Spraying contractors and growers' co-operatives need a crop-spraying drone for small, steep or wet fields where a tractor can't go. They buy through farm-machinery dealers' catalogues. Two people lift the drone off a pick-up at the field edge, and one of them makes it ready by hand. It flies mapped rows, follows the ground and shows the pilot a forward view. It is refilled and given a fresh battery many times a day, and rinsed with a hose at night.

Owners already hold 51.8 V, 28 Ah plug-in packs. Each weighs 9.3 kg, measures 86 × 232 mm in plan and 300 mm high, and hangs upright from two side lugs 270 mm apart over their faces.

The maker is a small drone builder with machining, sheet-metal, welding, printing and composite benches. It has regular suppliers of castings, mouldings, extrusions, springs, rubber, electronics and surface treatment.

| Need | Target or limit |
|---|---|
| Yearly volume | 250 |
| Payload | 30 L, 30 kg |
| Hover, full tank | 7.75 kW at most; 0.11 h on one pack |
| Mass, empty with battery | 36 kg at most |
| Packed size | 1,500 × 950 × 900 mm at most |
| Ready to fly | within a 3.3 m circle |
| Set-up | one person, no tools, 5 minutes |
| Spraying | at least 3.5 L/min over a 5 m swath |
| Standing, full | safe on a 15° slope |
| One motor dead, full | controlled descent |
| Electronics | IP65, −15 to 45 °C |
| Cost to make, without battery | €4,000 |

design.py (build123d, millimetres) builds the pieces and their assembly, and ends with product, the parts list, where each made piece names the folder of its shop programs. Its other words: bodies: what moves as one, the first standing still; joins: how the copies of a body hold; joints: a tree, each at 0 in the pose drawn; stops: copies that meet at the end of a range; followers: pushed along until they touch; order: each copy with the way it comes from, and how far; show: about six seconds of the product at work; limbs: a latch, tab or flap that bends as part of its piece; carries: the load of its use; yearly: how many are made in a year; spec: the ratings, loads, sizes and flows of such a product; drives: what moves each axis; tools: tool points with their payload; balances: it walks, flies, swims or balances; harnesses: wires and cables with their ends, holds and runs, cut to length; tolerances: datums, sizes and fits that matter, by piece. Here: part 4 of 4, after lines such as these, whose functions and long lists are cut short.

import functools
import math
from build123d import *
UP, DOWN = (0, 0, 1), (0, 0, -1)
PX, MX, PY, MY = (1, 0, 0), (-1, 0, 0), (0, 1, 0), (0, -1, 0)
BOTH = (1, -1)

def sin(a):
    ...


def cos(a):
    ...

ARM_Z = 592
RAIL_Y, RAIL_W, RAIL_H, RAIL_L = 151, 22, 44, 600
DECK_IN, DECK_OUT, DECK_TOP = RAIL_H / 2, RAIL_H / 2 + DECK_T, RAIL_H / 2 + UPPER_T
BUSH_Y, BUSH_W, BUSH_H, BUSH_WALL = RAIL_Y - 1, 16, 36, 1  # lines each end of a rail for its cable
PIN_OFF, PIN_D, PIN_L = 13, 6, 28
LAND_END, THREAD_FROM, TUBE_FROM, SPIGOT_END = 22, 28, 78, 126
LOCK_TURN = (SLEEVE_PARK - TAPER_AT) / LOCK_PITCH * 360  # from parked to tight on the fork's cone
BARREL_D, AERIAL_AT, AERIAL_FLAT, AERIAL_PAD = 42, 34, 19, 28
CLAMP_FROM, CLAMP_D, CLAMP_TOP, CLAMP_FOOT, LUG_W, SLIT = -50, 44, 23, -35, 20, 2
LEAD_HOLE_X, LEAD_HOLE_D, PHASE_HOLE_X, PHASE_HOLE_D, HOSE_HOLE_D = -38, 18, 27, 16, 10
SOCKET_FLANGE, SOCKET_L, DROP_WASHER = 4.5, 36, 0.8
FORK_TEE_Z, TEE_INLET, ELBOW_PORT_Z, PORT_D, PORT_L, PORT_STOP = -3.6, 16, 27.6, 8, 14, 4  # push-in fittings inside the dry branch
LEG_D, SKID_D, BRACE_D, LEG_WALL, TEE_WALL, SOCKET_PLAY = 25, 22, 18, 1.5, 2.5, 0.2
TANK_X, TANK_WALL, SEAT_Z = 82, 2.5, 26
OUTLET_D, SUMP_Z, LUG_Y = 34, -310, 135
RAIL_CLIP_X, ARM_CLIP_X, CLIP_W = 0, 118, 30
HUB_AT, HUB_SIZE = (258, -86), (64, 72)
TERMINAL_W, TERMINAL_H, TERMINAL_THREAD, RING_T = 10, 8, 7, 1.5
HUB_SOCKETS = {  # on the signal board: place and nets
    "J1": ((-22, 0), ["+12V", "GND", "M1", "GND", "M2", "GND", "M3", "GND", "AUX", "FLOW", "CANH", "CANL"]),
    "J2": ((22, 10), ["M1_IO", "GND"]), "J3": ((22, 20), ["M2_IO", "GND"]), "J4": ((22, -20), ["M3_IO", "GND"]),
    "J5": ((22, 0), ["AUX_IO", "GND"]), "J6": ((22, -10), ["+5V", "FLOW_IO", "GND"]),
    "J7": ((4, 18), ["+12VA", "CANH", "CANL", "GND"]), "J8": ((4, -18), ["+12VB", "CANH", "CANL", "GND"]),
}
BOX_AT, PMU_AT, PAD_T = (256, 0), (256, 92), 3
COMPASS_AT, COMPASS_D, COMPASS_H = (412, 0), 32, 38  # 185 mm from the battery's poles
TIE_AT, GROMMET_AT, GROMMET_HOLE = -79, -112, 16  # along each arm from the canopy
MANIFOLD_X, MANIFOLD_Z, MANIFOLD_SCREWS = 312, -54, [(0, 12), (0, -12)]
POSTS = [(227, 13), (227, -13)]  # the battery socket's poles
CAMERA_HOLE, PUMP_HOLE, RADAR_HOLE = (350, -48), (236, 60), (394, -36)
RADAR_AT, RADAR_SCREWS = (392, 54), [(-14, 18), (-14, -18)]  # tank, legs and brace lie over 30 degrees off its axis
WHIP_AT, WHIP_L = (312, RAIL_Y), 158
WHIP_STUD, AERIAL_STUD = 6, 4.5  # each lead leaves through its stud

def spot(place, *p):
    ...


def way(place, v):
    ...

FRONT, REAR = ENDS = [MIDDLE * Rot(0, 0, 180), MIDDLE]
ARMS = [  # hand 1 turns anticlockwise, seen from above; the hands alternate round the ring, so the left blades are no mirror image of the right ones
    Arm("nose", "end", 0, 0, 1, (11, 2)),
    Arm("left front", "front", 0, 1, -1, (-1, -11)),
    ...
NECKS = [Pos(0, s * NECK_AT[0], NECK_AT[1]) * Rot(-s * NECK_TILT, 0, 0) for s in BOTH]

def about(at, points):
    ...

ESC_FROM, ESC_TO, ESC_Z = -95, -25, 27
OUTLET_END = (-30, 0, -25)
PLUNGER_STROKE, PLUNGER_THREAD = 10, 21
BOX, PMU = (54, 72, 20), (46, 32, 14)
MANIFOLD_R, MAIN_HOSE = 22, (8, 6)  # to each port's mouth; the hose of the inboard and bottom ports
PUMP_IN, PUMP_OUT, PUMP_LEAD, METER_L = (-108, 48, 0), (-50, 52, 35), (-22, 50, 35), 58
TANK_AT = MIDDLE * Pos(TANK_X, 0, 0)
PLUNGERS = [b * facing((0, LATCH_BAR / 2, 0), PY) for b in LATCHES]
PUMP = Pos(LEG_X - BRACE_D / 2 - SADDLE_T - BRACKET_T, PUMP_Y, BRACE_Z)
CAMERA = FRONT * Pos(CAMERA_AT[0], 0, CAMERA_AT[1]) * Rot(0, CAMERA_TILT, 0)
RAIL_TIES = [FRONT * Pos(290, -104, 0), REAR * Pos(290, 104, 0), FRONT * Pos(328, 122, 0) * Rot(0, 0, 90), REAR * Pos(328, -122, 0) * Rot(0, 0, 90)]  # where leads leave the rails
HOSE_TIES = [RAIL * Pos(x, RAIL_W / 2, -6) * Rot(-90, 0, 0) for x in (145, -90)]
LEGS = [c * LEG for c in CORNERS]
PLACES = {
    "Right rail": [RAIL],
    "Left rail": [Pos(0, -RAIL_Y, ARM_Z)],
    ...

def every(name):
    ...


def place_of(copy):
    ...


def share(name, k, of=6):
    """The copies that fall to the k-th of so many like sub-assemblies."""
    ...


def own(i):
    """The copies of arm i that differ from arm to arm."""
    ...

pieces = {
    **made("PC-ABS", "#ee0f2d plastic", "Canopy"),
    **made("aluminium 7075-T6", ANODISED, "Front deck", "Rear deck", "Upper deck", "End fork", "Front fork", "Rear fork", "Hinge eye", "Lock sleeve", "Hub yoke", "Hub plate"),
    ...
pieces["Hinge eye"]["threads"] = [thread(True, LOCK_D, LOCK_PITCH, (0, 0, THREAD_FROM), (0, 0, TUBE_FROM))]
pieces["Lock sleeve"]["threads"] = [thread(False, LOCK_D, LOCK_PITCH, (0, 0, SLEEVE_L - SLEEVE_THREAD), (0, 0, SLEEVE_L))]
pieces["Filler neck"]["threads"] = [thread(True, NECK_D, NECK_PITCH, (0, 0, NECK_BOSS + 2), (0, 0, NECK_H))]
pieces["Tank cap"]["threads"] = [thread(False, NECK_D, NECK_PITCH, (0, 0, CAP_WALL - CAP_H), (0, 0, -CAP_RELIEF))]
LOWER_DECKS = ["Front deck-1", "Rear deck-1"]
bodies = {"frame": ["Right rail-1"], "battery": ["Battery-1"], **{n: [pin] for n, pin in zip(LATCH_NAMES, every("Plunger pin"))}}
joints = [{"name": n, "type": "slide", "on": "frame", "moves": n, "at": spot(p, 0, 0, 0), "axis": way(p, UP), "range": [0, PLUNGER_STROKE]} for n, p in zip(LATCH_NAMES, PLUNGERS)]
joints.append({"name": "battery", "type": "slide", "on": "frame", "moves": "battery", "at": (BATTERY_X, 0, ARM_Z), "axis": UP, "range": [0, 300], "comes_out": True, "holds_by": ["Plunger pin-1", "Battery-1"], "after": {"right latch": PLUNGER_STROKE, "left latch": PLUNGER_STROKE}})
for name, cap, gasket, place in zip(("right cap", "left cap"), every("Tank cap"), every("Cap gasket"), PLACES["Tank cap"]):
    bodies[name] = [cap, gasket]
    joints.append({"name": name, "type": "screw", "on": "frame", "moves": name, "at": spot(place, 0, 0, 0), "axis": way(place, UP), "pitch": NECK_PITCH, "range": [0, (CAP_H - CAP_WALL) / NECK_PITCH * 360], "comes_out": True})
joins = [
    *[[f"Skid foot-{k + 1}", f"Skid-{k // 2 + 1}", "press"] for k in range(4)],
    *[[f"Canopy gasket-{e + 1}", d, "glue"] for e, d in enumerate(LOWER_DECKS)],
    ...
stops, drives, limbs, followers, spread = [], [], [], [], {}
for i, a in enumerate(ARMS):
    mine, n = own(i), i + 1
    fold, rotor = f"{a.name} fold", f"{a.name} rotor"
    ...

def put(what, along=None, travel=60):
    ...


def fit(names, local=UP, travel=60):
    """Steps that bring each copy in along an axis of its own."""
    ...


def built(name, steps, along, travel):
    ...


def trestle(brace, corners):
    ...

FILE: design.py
def arm_steps(i):
    a, mine, n = ARMS[i], own(i), i + 1
    up = way(a.head, UP)
    motor = [c for part in ("base", "stator", "winding", "bearing", "bell", "flux ring", "magnets") for c in share(f"Motor {part}", i)]
    cover = [put(f"Controller cover-{n}"), *fit(f"Lead grommet-{n}", UP, 20)]
    head = [put(motor), *fit(f"Motor ring-{n}", DOWN, 30), *fit(f"Controller housing-{n}", DOWN), *fit(share("Motor screw", i), UP, 35), *fit(f"Motor controller-{n}", DOWN), *built(f"{a.name} cover", cover, way(a.head, DOWN), 60), *fit(share("Cover screw", i), UP, 20)]
    steps = [
        put(f"Hinge eye-{n}"), *fit(f"Sleeve ring-{n}", DOWN, 40), *fit(f"Lock sleeve-{n}", UP, 130), *fit(mine["grip"], UP, 130), *fit(f"Eye bung-{n}", DOWN, 20), *fit(mine["tube"], PX), *fit(share("Tube rivet", i), UP, 15), *[put(c, way(a.head, PX), 200) for c in mine["clip"]],
        *fit(f"Motor clamp-{n}", PX, 100), *fit(share("Clamp screw", i), UP, 40), *fit(share("Clamp rivet", i), UP, 15), *fit(f"Hose grommet-{n}", DOWN, 30), *built(f"{a.name} power head", head, up, 40), *fit(share("Housing screw", i), UP, 70),
        *fit(f"Lamp gasket-{n}"), *fit(f"Lamp board-{n}"), *fit(mine["lamp"]), *fit(share("Lamp screw", i), UP, 40), *fit(f"Lamp plug-{n}", UP, 20),
    ]
    outward = way(a.eye, PX)
    return [*built(f"{a.name} arm", steps, outward, 150), put(share("Hinge washer", i), outward, 50), *fit(f"Hinge pin-{n}", UP, 50)]


def drop_steps(i):
    a, (one, other), n = ARMS[i], own(i)["halves"], i + 1
    down = way(a.head, DOWN)
    nozzles = [put(list(parts), down, 30) for parts in zip(*[share(p, i) for p in ("Nozzle body", "Nozzle cap", "Spray tip", "Tip strainer")])]
    plumbing = [put(f"Branch tee-{n}"), *fit(own(i)["hoses"], PX, 20), *fit(share("Nozzle elbow", i), PX, 20)]
    steps = [put(one), *built(f"{a.name} plumbing", plumbing, way(place_of(one), DOWN), 30), *fit(other, UP, 30), *fit(share("Branch screw", i), UP, 15), *nozzles]
    steps += [*fit(f"Drop tube-{n}"), *fit(share("Stem screw", i), UP, 15), *fit(f"Drop socket-{n}")]
    return [*built(f"{a.name} drop", steps, down, 25), *fit(share("Drop washer", i), UP, 45), *fit(share("Drop screw", i), UP, 45)]


def propeller_steps(i):
    a, n, washers = ARMS[i], i + 1, share("Blade washer", i)
    steps = [put(f"Hub yoke-{n}"), *fit(washers[::2]), *[s for b in own(i)["blades"] for s in fit(b, PX)], *fit(washers[1::2]), *fit(f"Hub plate-{n}"), *fit(share("Bolt washer", i)), *fit(share("Blade spring", i)), *fit(share("Blade bolt", i)), *fit(share("Nut washer", i)), *fit(share("Blade nut", i))]
    return [*built(f"{a.name} propeller", steps, way(a.head, UP), 60), *fit(share("Hub screw", i), UP, 40)]


SKID_TEE_FIXINGS = share("Tee screw", 2, 3)
FLOOR_FIXINGS = share("Deck screw, thread lock", 0, 2)
FEED_SCREWS = [c for e in (0, 1) for c in share("Terminal screw", e, 2)[:2]]
order = [
    *trestle("Front brace-1", (1, 2)), put(["Right rail-1", "Left rail-1"], PX, 150), *built("rear trestle", trestle("Rear brace-1", (0, 3)), PX, 150),
    *fit(every("Mount screw"), UP, 20), *fit(every("Skid tee"), DOWN), *fit(SKID_TEE_FIXINGS[::2], UP, 15), *fit(every("Skid"), PX, 600), *fit(SKID_TEE_FIXINGS[1::2], UP, 15), *fit(every("Skid foot")),
    put(every("Rail seal"), UP), *fit(every("Rail bush"), UP, 20), *fit(LOWER_DECKS, PX, 120), put(every("Deck web"), UP), *fit(FLOOR_FIXINGS[:-2], UP, 15), *fit(share("Rail dowel", 0, 2), UP, 15), put(every("Canopy gasket"), DOWN, 30), put(every("Grommet"), DOWN, 20),
    *fit(every("Tie mount")), put(every("Whip aerial"), DOWN, 20), *fit(every("Whip nut")),
    put(every("Manifold") + ["Radar-1"], DOWN, 30), *fit(every("Floor screw")), put("Port plug-1", DOWN, 20),
    *fit(share("Board spacer", 0, 2)), *[s for e in (0, 1) for s in built(f"power board {e + 1}", [put(f"Power board-{e + 1}"), *fit(share("Power terminal", e, 2))], UP, 60)], *fit(share("Board screw", 0, 2)), *fit(share("Board nut", 0, 2), UP, 40),
    put("Socket bearer-1", DOWN), *fit(every("Bearer screw"), UP, 30), *fit(FLOOR_FIXINGS[-2:], UP, 15), {"put": ["Battery socket-1"], "path": [(0, 0, -100), (-320, 0, 0)]}, *fit(every("Socket screw")), *fit(every("Tail screw"), UP, 20), *fit(FEED_SCREWS),
    put("Camera bracket-1", DOWN, 30), *fit(every("Bracket screw"), UP, 90), *fit(every("Bracket nut")), put("Camera-1", DOWN), *fit(every("Camera screw"), UP, 20),
    *[s for i, a in enumerate(ARMS) for s in built(f"{a.name} root", [put(own(i)["fork"]), put(f"Root seal-{i + 1}", way(a.foot, MX), 80), *fit(f"Root clamp-{i + 1}", MX), *fit(f"Root dowel-{i + 1}", DOWN, 20), *fit(f"Root bung-{i + 1}", DOWN, 20)], UP, 70)],
    *[s for e in (0, 1) for s in built(f"upper deck {e + 1}", [put(f"Upper deck-{e + 1}"), *fit(share("Board spacer", 2 + e, 4)), *fit(f"Signal board-{e + 1}"), *fit(share("Board screw", 2 + e, 4)), *fit(share("Board nut", 2 + e, 4))], UP, 60)],
    *fit(share("Deck screw, thread lock", 1, 2), UP, 15), *fit(share("Rail dowel", 1, 2), UP, 15), *fit(every("Root bolt"), UP, 70), *fit(every("Root nut"), UP, 15),
    *fit(every("Damping pad")), *fit(["Flight controller-1", "Radio receiver-1", "Compass-1", "Power module-1"]), *fit(every("Satellite aerial")),
    put(every("Bay guide"), UP, 90), *fit(every("Guide screw"), UP, 20), *fit(every("Tank pad")), *fit(every("Latch block"), DOWN, 30), *fit(every("Latch screw"), UP, 30),
    *[put([f"Plunger body-{k + 1}", f"Plunger pin-{k + 1}"], way(p, UP), 50) for k, p in enumerate(PLUNGERS)],
    *fit(every("Rail clip"), PX), *fit(every("Clip screw"), UP, 15),
    *fit(every("Saddle washer"), DOWN, 20), *built("pump set", [put("Pump-1"), *fit("Pump plate-1"), *fit(every("Pump screw"), UP, 20), *fit("Flowmeter-1")], MX, 40), *fit(every("Pump bolt")), *fit(every("Pump nut"), UP, 20),
    *[s for i in (0, 3, 1, 5, 2, 4) for s in arm_steps(i) + drop_steps(i)],
    *fit([c for c in every("Terminal screw") if c not in FEED_SCREWS]), *fit(every("Canopy spacer") + every("Skirt spacer"), UP, 15), put(every("Canopy"), UP, 140), *fit(every("Canopy screw"), UP, 15),
    *[s for i in (0, 3, 1, 2, 4, 5) for s in propeller_steps(i)],
    *built("tank", [
        put("Tank-1"), put("Tank outlet-1", DOWN), *built("strainer", [put("Outlet strainer-1"), put("Strainer ring-1", UP, 80)], DOWN, 80), *fit(every("Filler neck")),
        *[s for k in (1, 2) for s in built(f"cap {k}", [put(f"Tank cap-{k}"), *fit(f"Cap valve-{k}", DOWN, 30), *fit(f"Cap gasket-{k}", DOWN, 30)], way(NECKS[k - 1], UP), 60)],
    ], UP, 450), put("Battery-1", UP, 330),
]
for step, pins in zip(order[-2:], ((2, 3), (0, 1))):  # the plungers are pulled while tank and battery go in
    step["aside"] = {f"Plunger pin-{k + 1}": way(PLUNGERS[k], (0, 0, PLUNGER_STROKE)) for k in pins}

# Rails. 51.8 V from the battery, 150 A in loaded hover (1.1 kW a shaft at 85%) and 220 A in a 1.3 g climb: socket (300 A) -> a power board in each end body
# (terminals 180 A) -> three speed controllers (120 A each) -> three phases to each motor. Full thrust would take 610 A: the flight controller
# holds the total to 300 A and each board to 180 A, by the currents that the speed controllers report on their signal wires.
# Each board's fused outlet feeds the power module (front) or the pump (rear). The module's 12 V 1 A output feeds the flight controller alone; its 12 V 4 A output
# goes on to a signal board in each end -> camera, compass, receiver and radar, each behind its own 1.1 A resettable fuse. 5 V from the signal board: flowmeter.
# 12 V from each speed controller: its lamp. The rotors are stopped by radio; the battery's own switch isolates everything.
ARM_AMPS, PHASE_AMPS = 25, 39
FEED_AMPS = 3 * ARM_AMPS + 1

FREE = {  # free lengths, run by run
    "phases": [45], "lamp": [110], "end arm 0": [533, 80, 280, 82, 82, 195, 95],
    "front arm 1": [680, 80, 310, 110, 105, 265, 155], "front arm -1": [680, 80, 310, 110, 105, 160, 155],
    "rear arm 1": [670, 80, 310, 110, 105, 265, 155], "rear arm -1": [670, 80, 310, 110, 105, 160, 155],
    "Front feed red": [48], "Front feed black": [48], "Rear feed": [145, 125, 782, 170, 185], "Module supply": [170], "Controller supply": [47],
    "Front trunk": [75], "Rear trunk": [135, 275, 715, 175, 155], "Camera lead": [230], "Compass lead": [190], "Receiver lead": [50], "Radar lead": [265],
    "Pump lead": [135, 110, 365, 120, 165, 180], "whip": [165], "aerial": [285], "Suction hose": [245], "Pressure hose": [350], "Forward hose": [320, 237, 370],
}
COLOURS = {"+12V": "red", "+12VA": "red", "+12VB": "red", "+12VFC": "orange", "+5V": "red", "VAUX": "red", "GND": "black", "CANH": "yellow", "CANL": "green"}


def end(copy, by, frame, p, out, **more):
    return {"on": copy, "by": by, "at": spot(frame, *p), "out": way(frame, out), **more}


def socket(board, e, ref, **more):
    return {"board": f"{board} board-{e + 1}", "ref": ref, **more}


def lug(e, k, out):
    """A ring lug, crimped on the bench, on the k-th terminal of an end's power board."""
    terminal = share("Power terminal", e, 2)[k]
    return end(terminal, "ring M5", place_of(terminal), (0, 0, TERMINAL_H), out, row=UP, keyed="red or black sleeve, and the sign beside its terminal")


def via(frame, *points):
    return [spot(frame, *p) for p in points]


def harness(name, after, ends, runs, cut=None, **more):
    """Each run is cut to its free length in FREE."""
    lengths = iter(FREE.get(cut or name, ()))
    for run in runs:
        stations = run["via"] if isinstance(run, dict) else run
        stations[:-1] = [item for s in stations[:-1] for item in ([s, next(lengths, 0)] if isinstance(s, str) else [s])]
    return {"name": name, "after": after, "ends": ends, "runs": runs, **more}


def pins(nets, a, b, size, amps):
    return [[net, f"{a}.{k + 1}", f"{b}.{k + 1}", f"{size} {COLOURS.get(net, 'white')}", amps if net[0] in "+G" else 0.02] for k, net in enumerate(nets)]


def jacketed(nets, a, b, d, amps, first=1, mm2=0.14, pairs=None):
    cores = [[net, f"{k + 1}", f"{k + first}", COLOURS.get(net, "white"), amps if net[0] in "+GV" else 0.02] for k, net in enumerate(nets)]
    return {"kind": f"{len(nets) // 2}x2x{mm2} {pairs} pair flexible cable" if pairs else f"{len(nets)}x{mm2} flexible cable", "d": d, "from": a, "to": b, "cores": cores}


def arm_wiring(i):
    a, n, s = ARMS[i], i + 1, ARMS[i].side
    body, title = ENDS[a.end], a.name.capitalize()
    signal = {0: "J2", 1: "J3", -1: "J4"}[s]
    port = Vector(0, s, 0) if s else Vector(PX)
    over = about(HUB_AT, [HUB_SOCKETS[signal][0]])[0]
    knee = a.fork * Pos(-PIN_OFF, 0, 0) * Rot(0, -a.fold / 2, 0)
    leads = harness(
        f"{title} arm", f"Hinge pin-{n}",
        ends={
            **{pole: lug(a.end, {0: 2, 1: 4, -1: 6}[s] + k, port) for k, pole in enumerate(("plus", "minus"))},
            "signal": socket("Signal", a.end, signal, keyed="motor number on a sleeve"),
            "manifold": end(f"Manifold-{a.end + 1}", "fitting", body, Vector(MANIFOLD_X, 0, MANIFOLD_Z) + port * MANIFOLD_R, port),
            "esc": end(f"Motor controller-{n}", "lead", a.head, (LEAD_HOLE_X - 2, 0, ESC_Z), DOWN, row=way(a.head, PY), pitch=2),
            "tee": end(f"Branch tee-{n}", "fitting", a.branch, (0, 0, TEE_INLET), UP),
        },
        holds={"tie": {"tie": f"Tie mount-{n}", "at": spot(a.foot, TIE_AT, 0, 0), "along": way(a.foot, PX)}, "split": {"at": spot(a.head, -95, 0, -2), "along": way(a.head, PX)}},
        runs=[
            {"via": ["tie", spot(a.fork, 4, 0, -32), spot(knee, 15, 0, 0), *via(a.eye, (5, 0, 34), (0, 0, SPIGOT_END)), "split"], "cover": "sleeve"},
            ["split", spot(a.head, -55, 0, -3), "esc"],
            ["split", *via(a.head, (-25, 0, 2), (0, 0, -22), (0, 0, CLAMP_FOOT - SOCKET_L)), "tee"],
            ["tie", "plus"],
            ["tie", "minus"],
            ["tie", *via(body, (345, s * 90, 12), (over[0] + 22, over[1], 50)), "signal"],
            ["tie", spot(a.foot, GROMMET_AT, 0, -DECK_OUT), "manifold"],
        ],
        cut=f"{a.kind} arm {s}",
        wires=[["VBAT", "plus.1", "esc.1", "AWG10 silicone red", ARM_AMPS], ["GND", "minus.1", "esc.2", "AWG10 silicone black", ARM_AMPS]],
        cables=[
            {"kind": "2x0.14 screened flexible cable", "d": 2.8, "from": "signal", "to": "esc", "cores": [[HUB_SOCKETS[signal][1][0], "1", "3", "white", 0.02], ["GND", "2", "4", "black", 0.02]]},
            {"kind": "PU hose 6x4", "d": 6, "from": "manifold", "to": "tee"},
        ],
    )
    phases = harness(  # the soldered joints are potted with silicone
        f"{title} phases", f"Motor controller-{n}",
        ends={"esc": end(f"Motor controller-{n}", "solder", a.head, (ESC_TO, 0, 31), PX, row=way(a.head, PY), pitch=6), "motor": end(f"Motor base-{n}", "lead", a.head, (PHASE_HOLE_X - PHASE_HOLE_D / 2 + 0.3, 0, 33), MX, row=way(a.head, PY), pitch=5.4)},
        runs=[["esc", "motor"]], cut="phases", wires=[[f"{phase}{n}", f"esc.{k + 1}", f"motor.{k + 1}", f"AWG10 silicone {colour}", PHASE_AMPS] for k, (phase, colour) in enumerate(zip("UVW", ("blue", "yellow", "orange")))],
    )
    lamp = harness(
        f"{title} lamp", f"Housing screw-{4 * n}",
        ends={"esc": end(f"Motor controller-{n}", "lead", a.head, (LEAD_HOLE_X + 5.5, 0, ESC_Z), DOWN, row=way(a.head, PY), pitch=1.3), "lamp": {"board": f"Lamp board-{n}", "ref": "J1"}},
        runs=[["esc", *via(a.head, (-22, 9, 4), (0, -9, 10)), "lamp"]], cut="lamp", wires=pins(["+12V", "GND"], "esc", "lamp", "AWG26 silicone", 0.1),
    )
    return [phases, lamp, leads]


def front_feed(k, net, colour):
    ends = {"socket": end("Battery socket-1", "lead", FRONT, (POSTS[k][0] + POST_R, POSTS[k][1], -5), PX), "board": lug(0, k, MX)}
    return harness(f"Front feed {colour}", "Tail screw-2", ends, [["socket", "board"]], wires=[[net, "socket.1", "board.1", f"AWG6 silicone {colour}", FEED_AMPS]])


def rail_ties(first, z):
    return {name: {"tie": f"Tie mount-{k + 7}", "at": spot(RAIL_TIES[k], 0, 0, z), "along": way(RAIL_TIES[k], PX)} for k, name in enumerate(("front", "rear"), first)}


def through_rail(side, *turn):
    """From tie to tie, inside the right (1) or left rail."""
    turn = [*turn, *[(x, BUSH_Y) for x in (RAIL_L / 2 - 2, 180, 60)]]
    return ["front", *via(FRONT, *[(x, -side * y, 0) for x, y in turn]), *via(REAR, *[(x, side * y, 0) for x, y in turn[::-1]]), "rear"]


def coax(name, aerial, y, points):
    ends = {"aerial": aerial, "radio": end("Radio receiver-1", "SMA", REAR, (BOX_FACE, y, BOX_Z), PX, keyed="labelled", fitted_in_place=True)}  # the plug is crimped on once the lead is threaded
    return harness(name, "Satellite aerial-2", ends, [["aerial", *points, "radio"]], cut=name.split()[-2], cables=[{"kind": "coax RG178", "d": 1.8, "from": "aerial", "to": "radio"}])


def hose(name, after, size, ends, points, **more):
    return harness(name, after, dict(zip("ab", ends)), [["a", *points, "b"]], cables=[{"kind": f"PU hose {size[0]}x{size[1]}", "d": size[0], "from": "a", "to": "b"}], **more)


BOX_FACE, BOX_SIDE, BOX_Z = BOX_AT[0] + BOX[0] / 2, BOX[1] / 2, DECK_TOP + PAD_T + BOX[2] / 2
TRUNK, CAN_A, CAN_B = (HUB_SOCKETS[ref][1] for ref in ("J1", "J7", "J8"))
METER, POST_R = PUMP * Pos(*PUMP_OUT), GROMMET_HOLE / 2 - 0.3
harnesses = [
    *[h for i in range(len(ARMS)) for h in arm_wiring(i)], front_feed(0, "VBAT", "red"), front_feed(1, "GND", "black"),
    harness("Rear feed", "Tail screw-2",
            {"plus": end("Battery socket-1", "lead", FRONT * Pos(*POSTS[0], 6) * Rot(0, 0, -45), (POST_R, 0, 0), PX), "minus": end("Battery socket-1", "lead", FRONT * Pos(*POSTS[1], -2), (0, -POST_R, 0), MY),
             "red": lug(1, 0, MX), "black": lug(1, 1, MX)},
            [["plus", spot(FRONT, 246, -70, 6), "front"], ["minus", spot(FRONT, 238, -80, -2), "front"], {"via": through_rail(1, *[(305 + 23 * sin(a), 127 - 23 * cos(a)) for a in range(20, 180, 20)]), "in": "Right rail-1", "cover": "braid"},
             ["rear", spot(REAR, 228, 65, -4), "red"], ["rear", spot(REAR, 232, 45, 5), "black"]],
            holds=rail_ties(0, 0), wires=[["VBAT", "plus.1", "red.1", "AWG6 silicone red", FEED_AMPS], ["GND", "minus.1", "black.1", "AWG6 silicone black", FEED_AMPS]]),
    harness("Module supply", "Power module-1", {"board": socket("Power", 0, "J9"), "module": end("Power module-1", "lead", FRONT, (PMU_AT[0] + PMU[0] / 2, PMU_AT[1], DECK_TOP + 7), PX)},
            [["board", *via(FRONT, (325, 0, 32), (318, 70, 34)), "module"]], wires=[["GND", "board.1", "module.1", "AWG20 silicone black", 1], ["VAUX", "board.2", "module.2", "AWG20 silicone red", 1]]),
    harness("Controller supply", "Power module-1", {"module": end("Power module-1", "lead", FRONT, (PMU_AT[0] - 12, PMU_AT[1] - PMU[1] / 2, DECK_TOP + 7), MY), "fc": end("Flight controller-1", "JST XA 4", FRONT, (BOX_AT[0] + 10, BOX_SIDE, BOX_Z), PY, row=PX)},
            [["module", "fc"]], wires=pins(["+12VFC", "+12V", "GND", "VSENSE"], "module", "fc", "AWG22 silicone", 2.2)),
    harness("Front trunk", "Power module-1", {"fc": end("Flight controller-1", "JST XA 12", FRONT, (BOX_AT[0], -BOX_SIDE, BOX_Z), MY, row=PX), "board": socket("Signal", 0, "J1")},
            [{"via": ["fc", spot(FRONT, 248, -68, 60), "board"], "cover": "sleeve"}], wires=pins(TRUNK, "fc", "board", "AWG26 silicone", 0.8)),
    harness("Rear trunk", "Power module-1",
            {"fc": end("Flight controller-1", "JST XA 12", FRONT, (BOX_FACE, 18, BOX_Z), PX, row=PY), "board": socket("Signal", 1, "J1"),
             "camera": end("Camera-1", "lead", CAMERA, (-15, -28, 0), MX), "radio": end("Radio receiver-1", "SMA", REAR, (BOX_FACE, 0, BOX_Z), PX, keyed="labelled")},
            [["fc", spot(FRONT, 320, 60, 20), "front"], ["camera", *via(FRONT, (CAMERA_HOLE[0], CAMERA_HOLE[1] + 2, -DECK_OUT), (345, -10, 16)), "front"],
             through_rail(-1, (320, 143)), ["rear", *via(REAR, (320, -86, 24), (270, -86, 66)), "board"], ["rear", spot(REAR, 338, -50, 25), "radio"]],
            holds=rail_ties(2, -3), cables=[jacketed(TRUNK, "fc", "board", 5, 0.9, pairs="screened twisted"), {"kind": "coax RG178", "d": 1.8, "from": "camera", "to": "radio"}]),
    harness("Camera lead", "Power module-1", {"camera": end("Camera-1", "lead", CAMERA, (-15, -38, 0), MX), "board": socket("Signal", 0, "J7")},
            [["camera", *via(FRONT, (CAMERA_HOLE[0], CAMERA_HOLE[1] - 2, -DECK_OUT), (340, -60, 25), (290, -60, 60)), "board"]], cables=[jacketed(CAN_A, "camera", "board", 3.9, 0.7, pairs="twisted")]),
    harness("Compass lead", "Power module-1", {"compass": end("Compass-1", "lead", PLACES["Compass"][0], (-COMPASS_D / 2, 0, COMPASS_H - 6), MX), "board": socket("Signal", 0, "J8", keyed="labelled")},
            [{"via": ["compass", *via(FRONT, (350, -40, 56), (290, -98, 60)), "board"], "cover": "twisted"}], wires=pins(CAN_B, "compass", "board", "AWG26 silicone", 0.03)),
    harness("Receiver lead", "Power module-1", {"radio": end("Radio receiver-1", "JST XA 4", REAR, (BOX_AT[0], -BOX_SIDE, BOX_Z), MY, row=PX, keyed="labelled"), "board": socket("Signal", 1, "J7", keyed="labelled")},
            [{"via": ["radio", spot(REAR, 260, -56, 54), "board"], "cover": "twisted"}], wires=pins(CAN_A, "radio", "board", "AWG26 silicone", 0.7)),
    harness("Radar lead", "Power module-1", {"radar": end("Radar-1", "lead", REAR, (RADAR_HOLE[0], RADAR_AT[1] - 33, -42), MY), "board": socket("Signal", 1, "J8")},
            [["radar", *via(REAR, (*RADAR_HOLE, -DECK_OUT), (370, -55, 20), (295, -100, 58)), "board"]], cables=[jacketed(CAN_B, "radar", "board", 3.9, 0.2, pairs="twisted")]),
    harness("Pump lead", "Pump nut-2",
            {"pump": end("Pump-1", "lead", PUMP, PUMP_LEAD, UP), "meter": end("Flowmeter-1", "lead", METER, (11, 0, 40.7), UP), "power": socket("Power", 1, "J9", fitted_in_place=True), "speed": socket("Signal", 1, "J5", keyed="labelled"), "flow": socket("Signal", 1, "J6")},
            [["pump", "leg"], ["meter", "leg"], ["leg", *via(REAR, (PUMP_HOLE[0], 90, -100), (*PUMP_HOLE, -DECK_OUT), (262, 30, 14)), "split"],
             ["split", *via(REAR, (350, -4, 24), (335, -22, 48)), "power"], ["split", *via(REAR, (340, -30, 40), (305, -86, 56)), "speed"], ["split", *via(REAR, (345, -30, 36), (305, -96, 54)), "flow"]],
            holds={"leg": {"tie": "Leg-1", "at": spot(LEGS[0], 0, -LEG_D / 2 - 4.4, 385), "along": way(LEGS[0], UP)}, "split": {"at": spot(REAR, 310, 6, 15), "along": PX}},
            cables=[jacketed(["GND", "VAUX"], "power", "pump", 5, 1.2, mm2=0.5), jacketed(HUB_SOCKETS["J5"][1], "speed", "pump", 3.5, 0.02, first=3), jacketed(HUB_SOCKETS["J6"][1], "flow", "meter", 3.5, 0.02)]),
    *[coax(f"{side} whip lead", end(f"Whip aerial-{k + 1}", "lead", REAR, (WHIP_AT[0], s * WHIP_AT[1], WHIP_STUD - DECK_OUT), UP), s * 28, via(REAR, (308, s * 110, -12), (322, s * 58, 26))) for k, (side, s) in enumerate(zip(("Right", "Left"), BOTH))],
    *[coax(f"{a.name.capitalize()} aerial lead", end(f"Satellite aerial-{k + 1}", "lead", a.foot, (AERIAL_AT, 0, AERIAL_FLAT - AERIAL_STUD), DOWN), a.side * 14, [*via(a.foot, (10, 0, 6), (-70, 0, 11.5)), spot(REAR, 345, a.side * 70, 26)]) for k, a in enumerate((ARMS[2], ARMS[4]))],
    hose("Suction hose", "@tank", (12, 9), [end("Outlet strainer-1", "fitting", PLACES["Tank outlet"][0], OUTLET_END, MX), end("Pump-1", "fitting", PUMP, PUMP_IN, MX)], [(-12, 75, 250)]),
    hose("Pressure hose", "Pump nut-2", MAIN_HOSE, [end("Flowmeter-1", "fitting", METER, (0, 0, METER_L), UP), end("Manifold-2", "fitting", REAR, (MANIFOLD_X, 0, MANIFOLD_Z - MANIFOLD_R), DOWN)], [(175, 152, 385), (260, 90, 420)]),
    hose("Forward hose", "Pump nut-2", MAIN_HOSE, [end(f"Manifold-{e + 1}", "fitting", ENDS[e], (MANIFOLD_X - MANIFOLD_R, 0, MANIFOLD_Z), MX) for e in (1, 0)], [(245, 90, 530), (222, 180, 545), "rear", (RAIL_CLIP_X, 184, ARM_Z - 15), "front", (-205, 190, 550), (-245, 90, 530)],
         holds={name: {"tie": f"Tie mount-{k + 11}", "at": spot(HOSE_TIES[k], 0, 0, 19.7), "along": PX} for k, name in enumerate(("rear", "front"))}),
]

product = {
    "name": "30 L folding agricultural spraying drone (hexacopter)",
    "yearly": 250,
    "pieces": pieces,
    "bodies": bodies,
    "joins": joins,
    "joints": joints,
    "stops": stops,
    "limbs": limbs,
    "followers": followers,
    "drives": drives,
    "tools": [{"on": "Tank-1", "at": (TANK_X, 0, ARM_Z + SUMP_Z), "payload_kg": 30}],
    "harnesses": harnesses,
    "balances": True,
    "order": order,
    "tolerances": {"together": [[f"{plate} deck", f"{side} rail"] for plate in ("Front", "Rear", "Upper") for side in ("Right", "Left")]},
    "carries": [{"on": ["Tank-1"], "newtons": 300}],
    "show": [
        {"move": {f"{a.name} fold": a.fold for a in ARMS if a.kind != "front"}, "seconds": 1.2},
        {"move": {f"{a.name} fold": a.fold for a in ARMS if a.kind == "front"}, "seconds": 1.1},
        {"move": {**{f"{a.name} lock": LOCK_TURN for a in ARMS}, **spread}, "seconds": 1.3},
        {"move": {f"{a.name} rotor": 1080 for a in ARMS}, "light": True, "seconds": 2, "steady": True},
    ],
    "spec": {
        "grams": 32200,
        "volts": 51.8, "watts": 7750, "ip": 65, "run_hours": 0.11, "rpm": 2400, "celsius": [-15, 45],  # canopies, arm tubes, lamps and controller housings are sealed
        "flows": [
            {"of": "water", "bar": 0.05, "in": spot(TANK_AT, 0, 0, SUMP_Z + 60), "out": spot(TANK_AT, OUTLET_END[0] + 2, 0, SUMP_Z + OUTLET_END[2])},
            *[{"of": "water", "bar": 4.8, "in": spot(a.branch, 0, 0, TEE_INLET - 1), "out": spot(a.nozzles[0], 0, 0, -60), "bore": 2} for a in ARMS[:2]],
        ],
    },
}
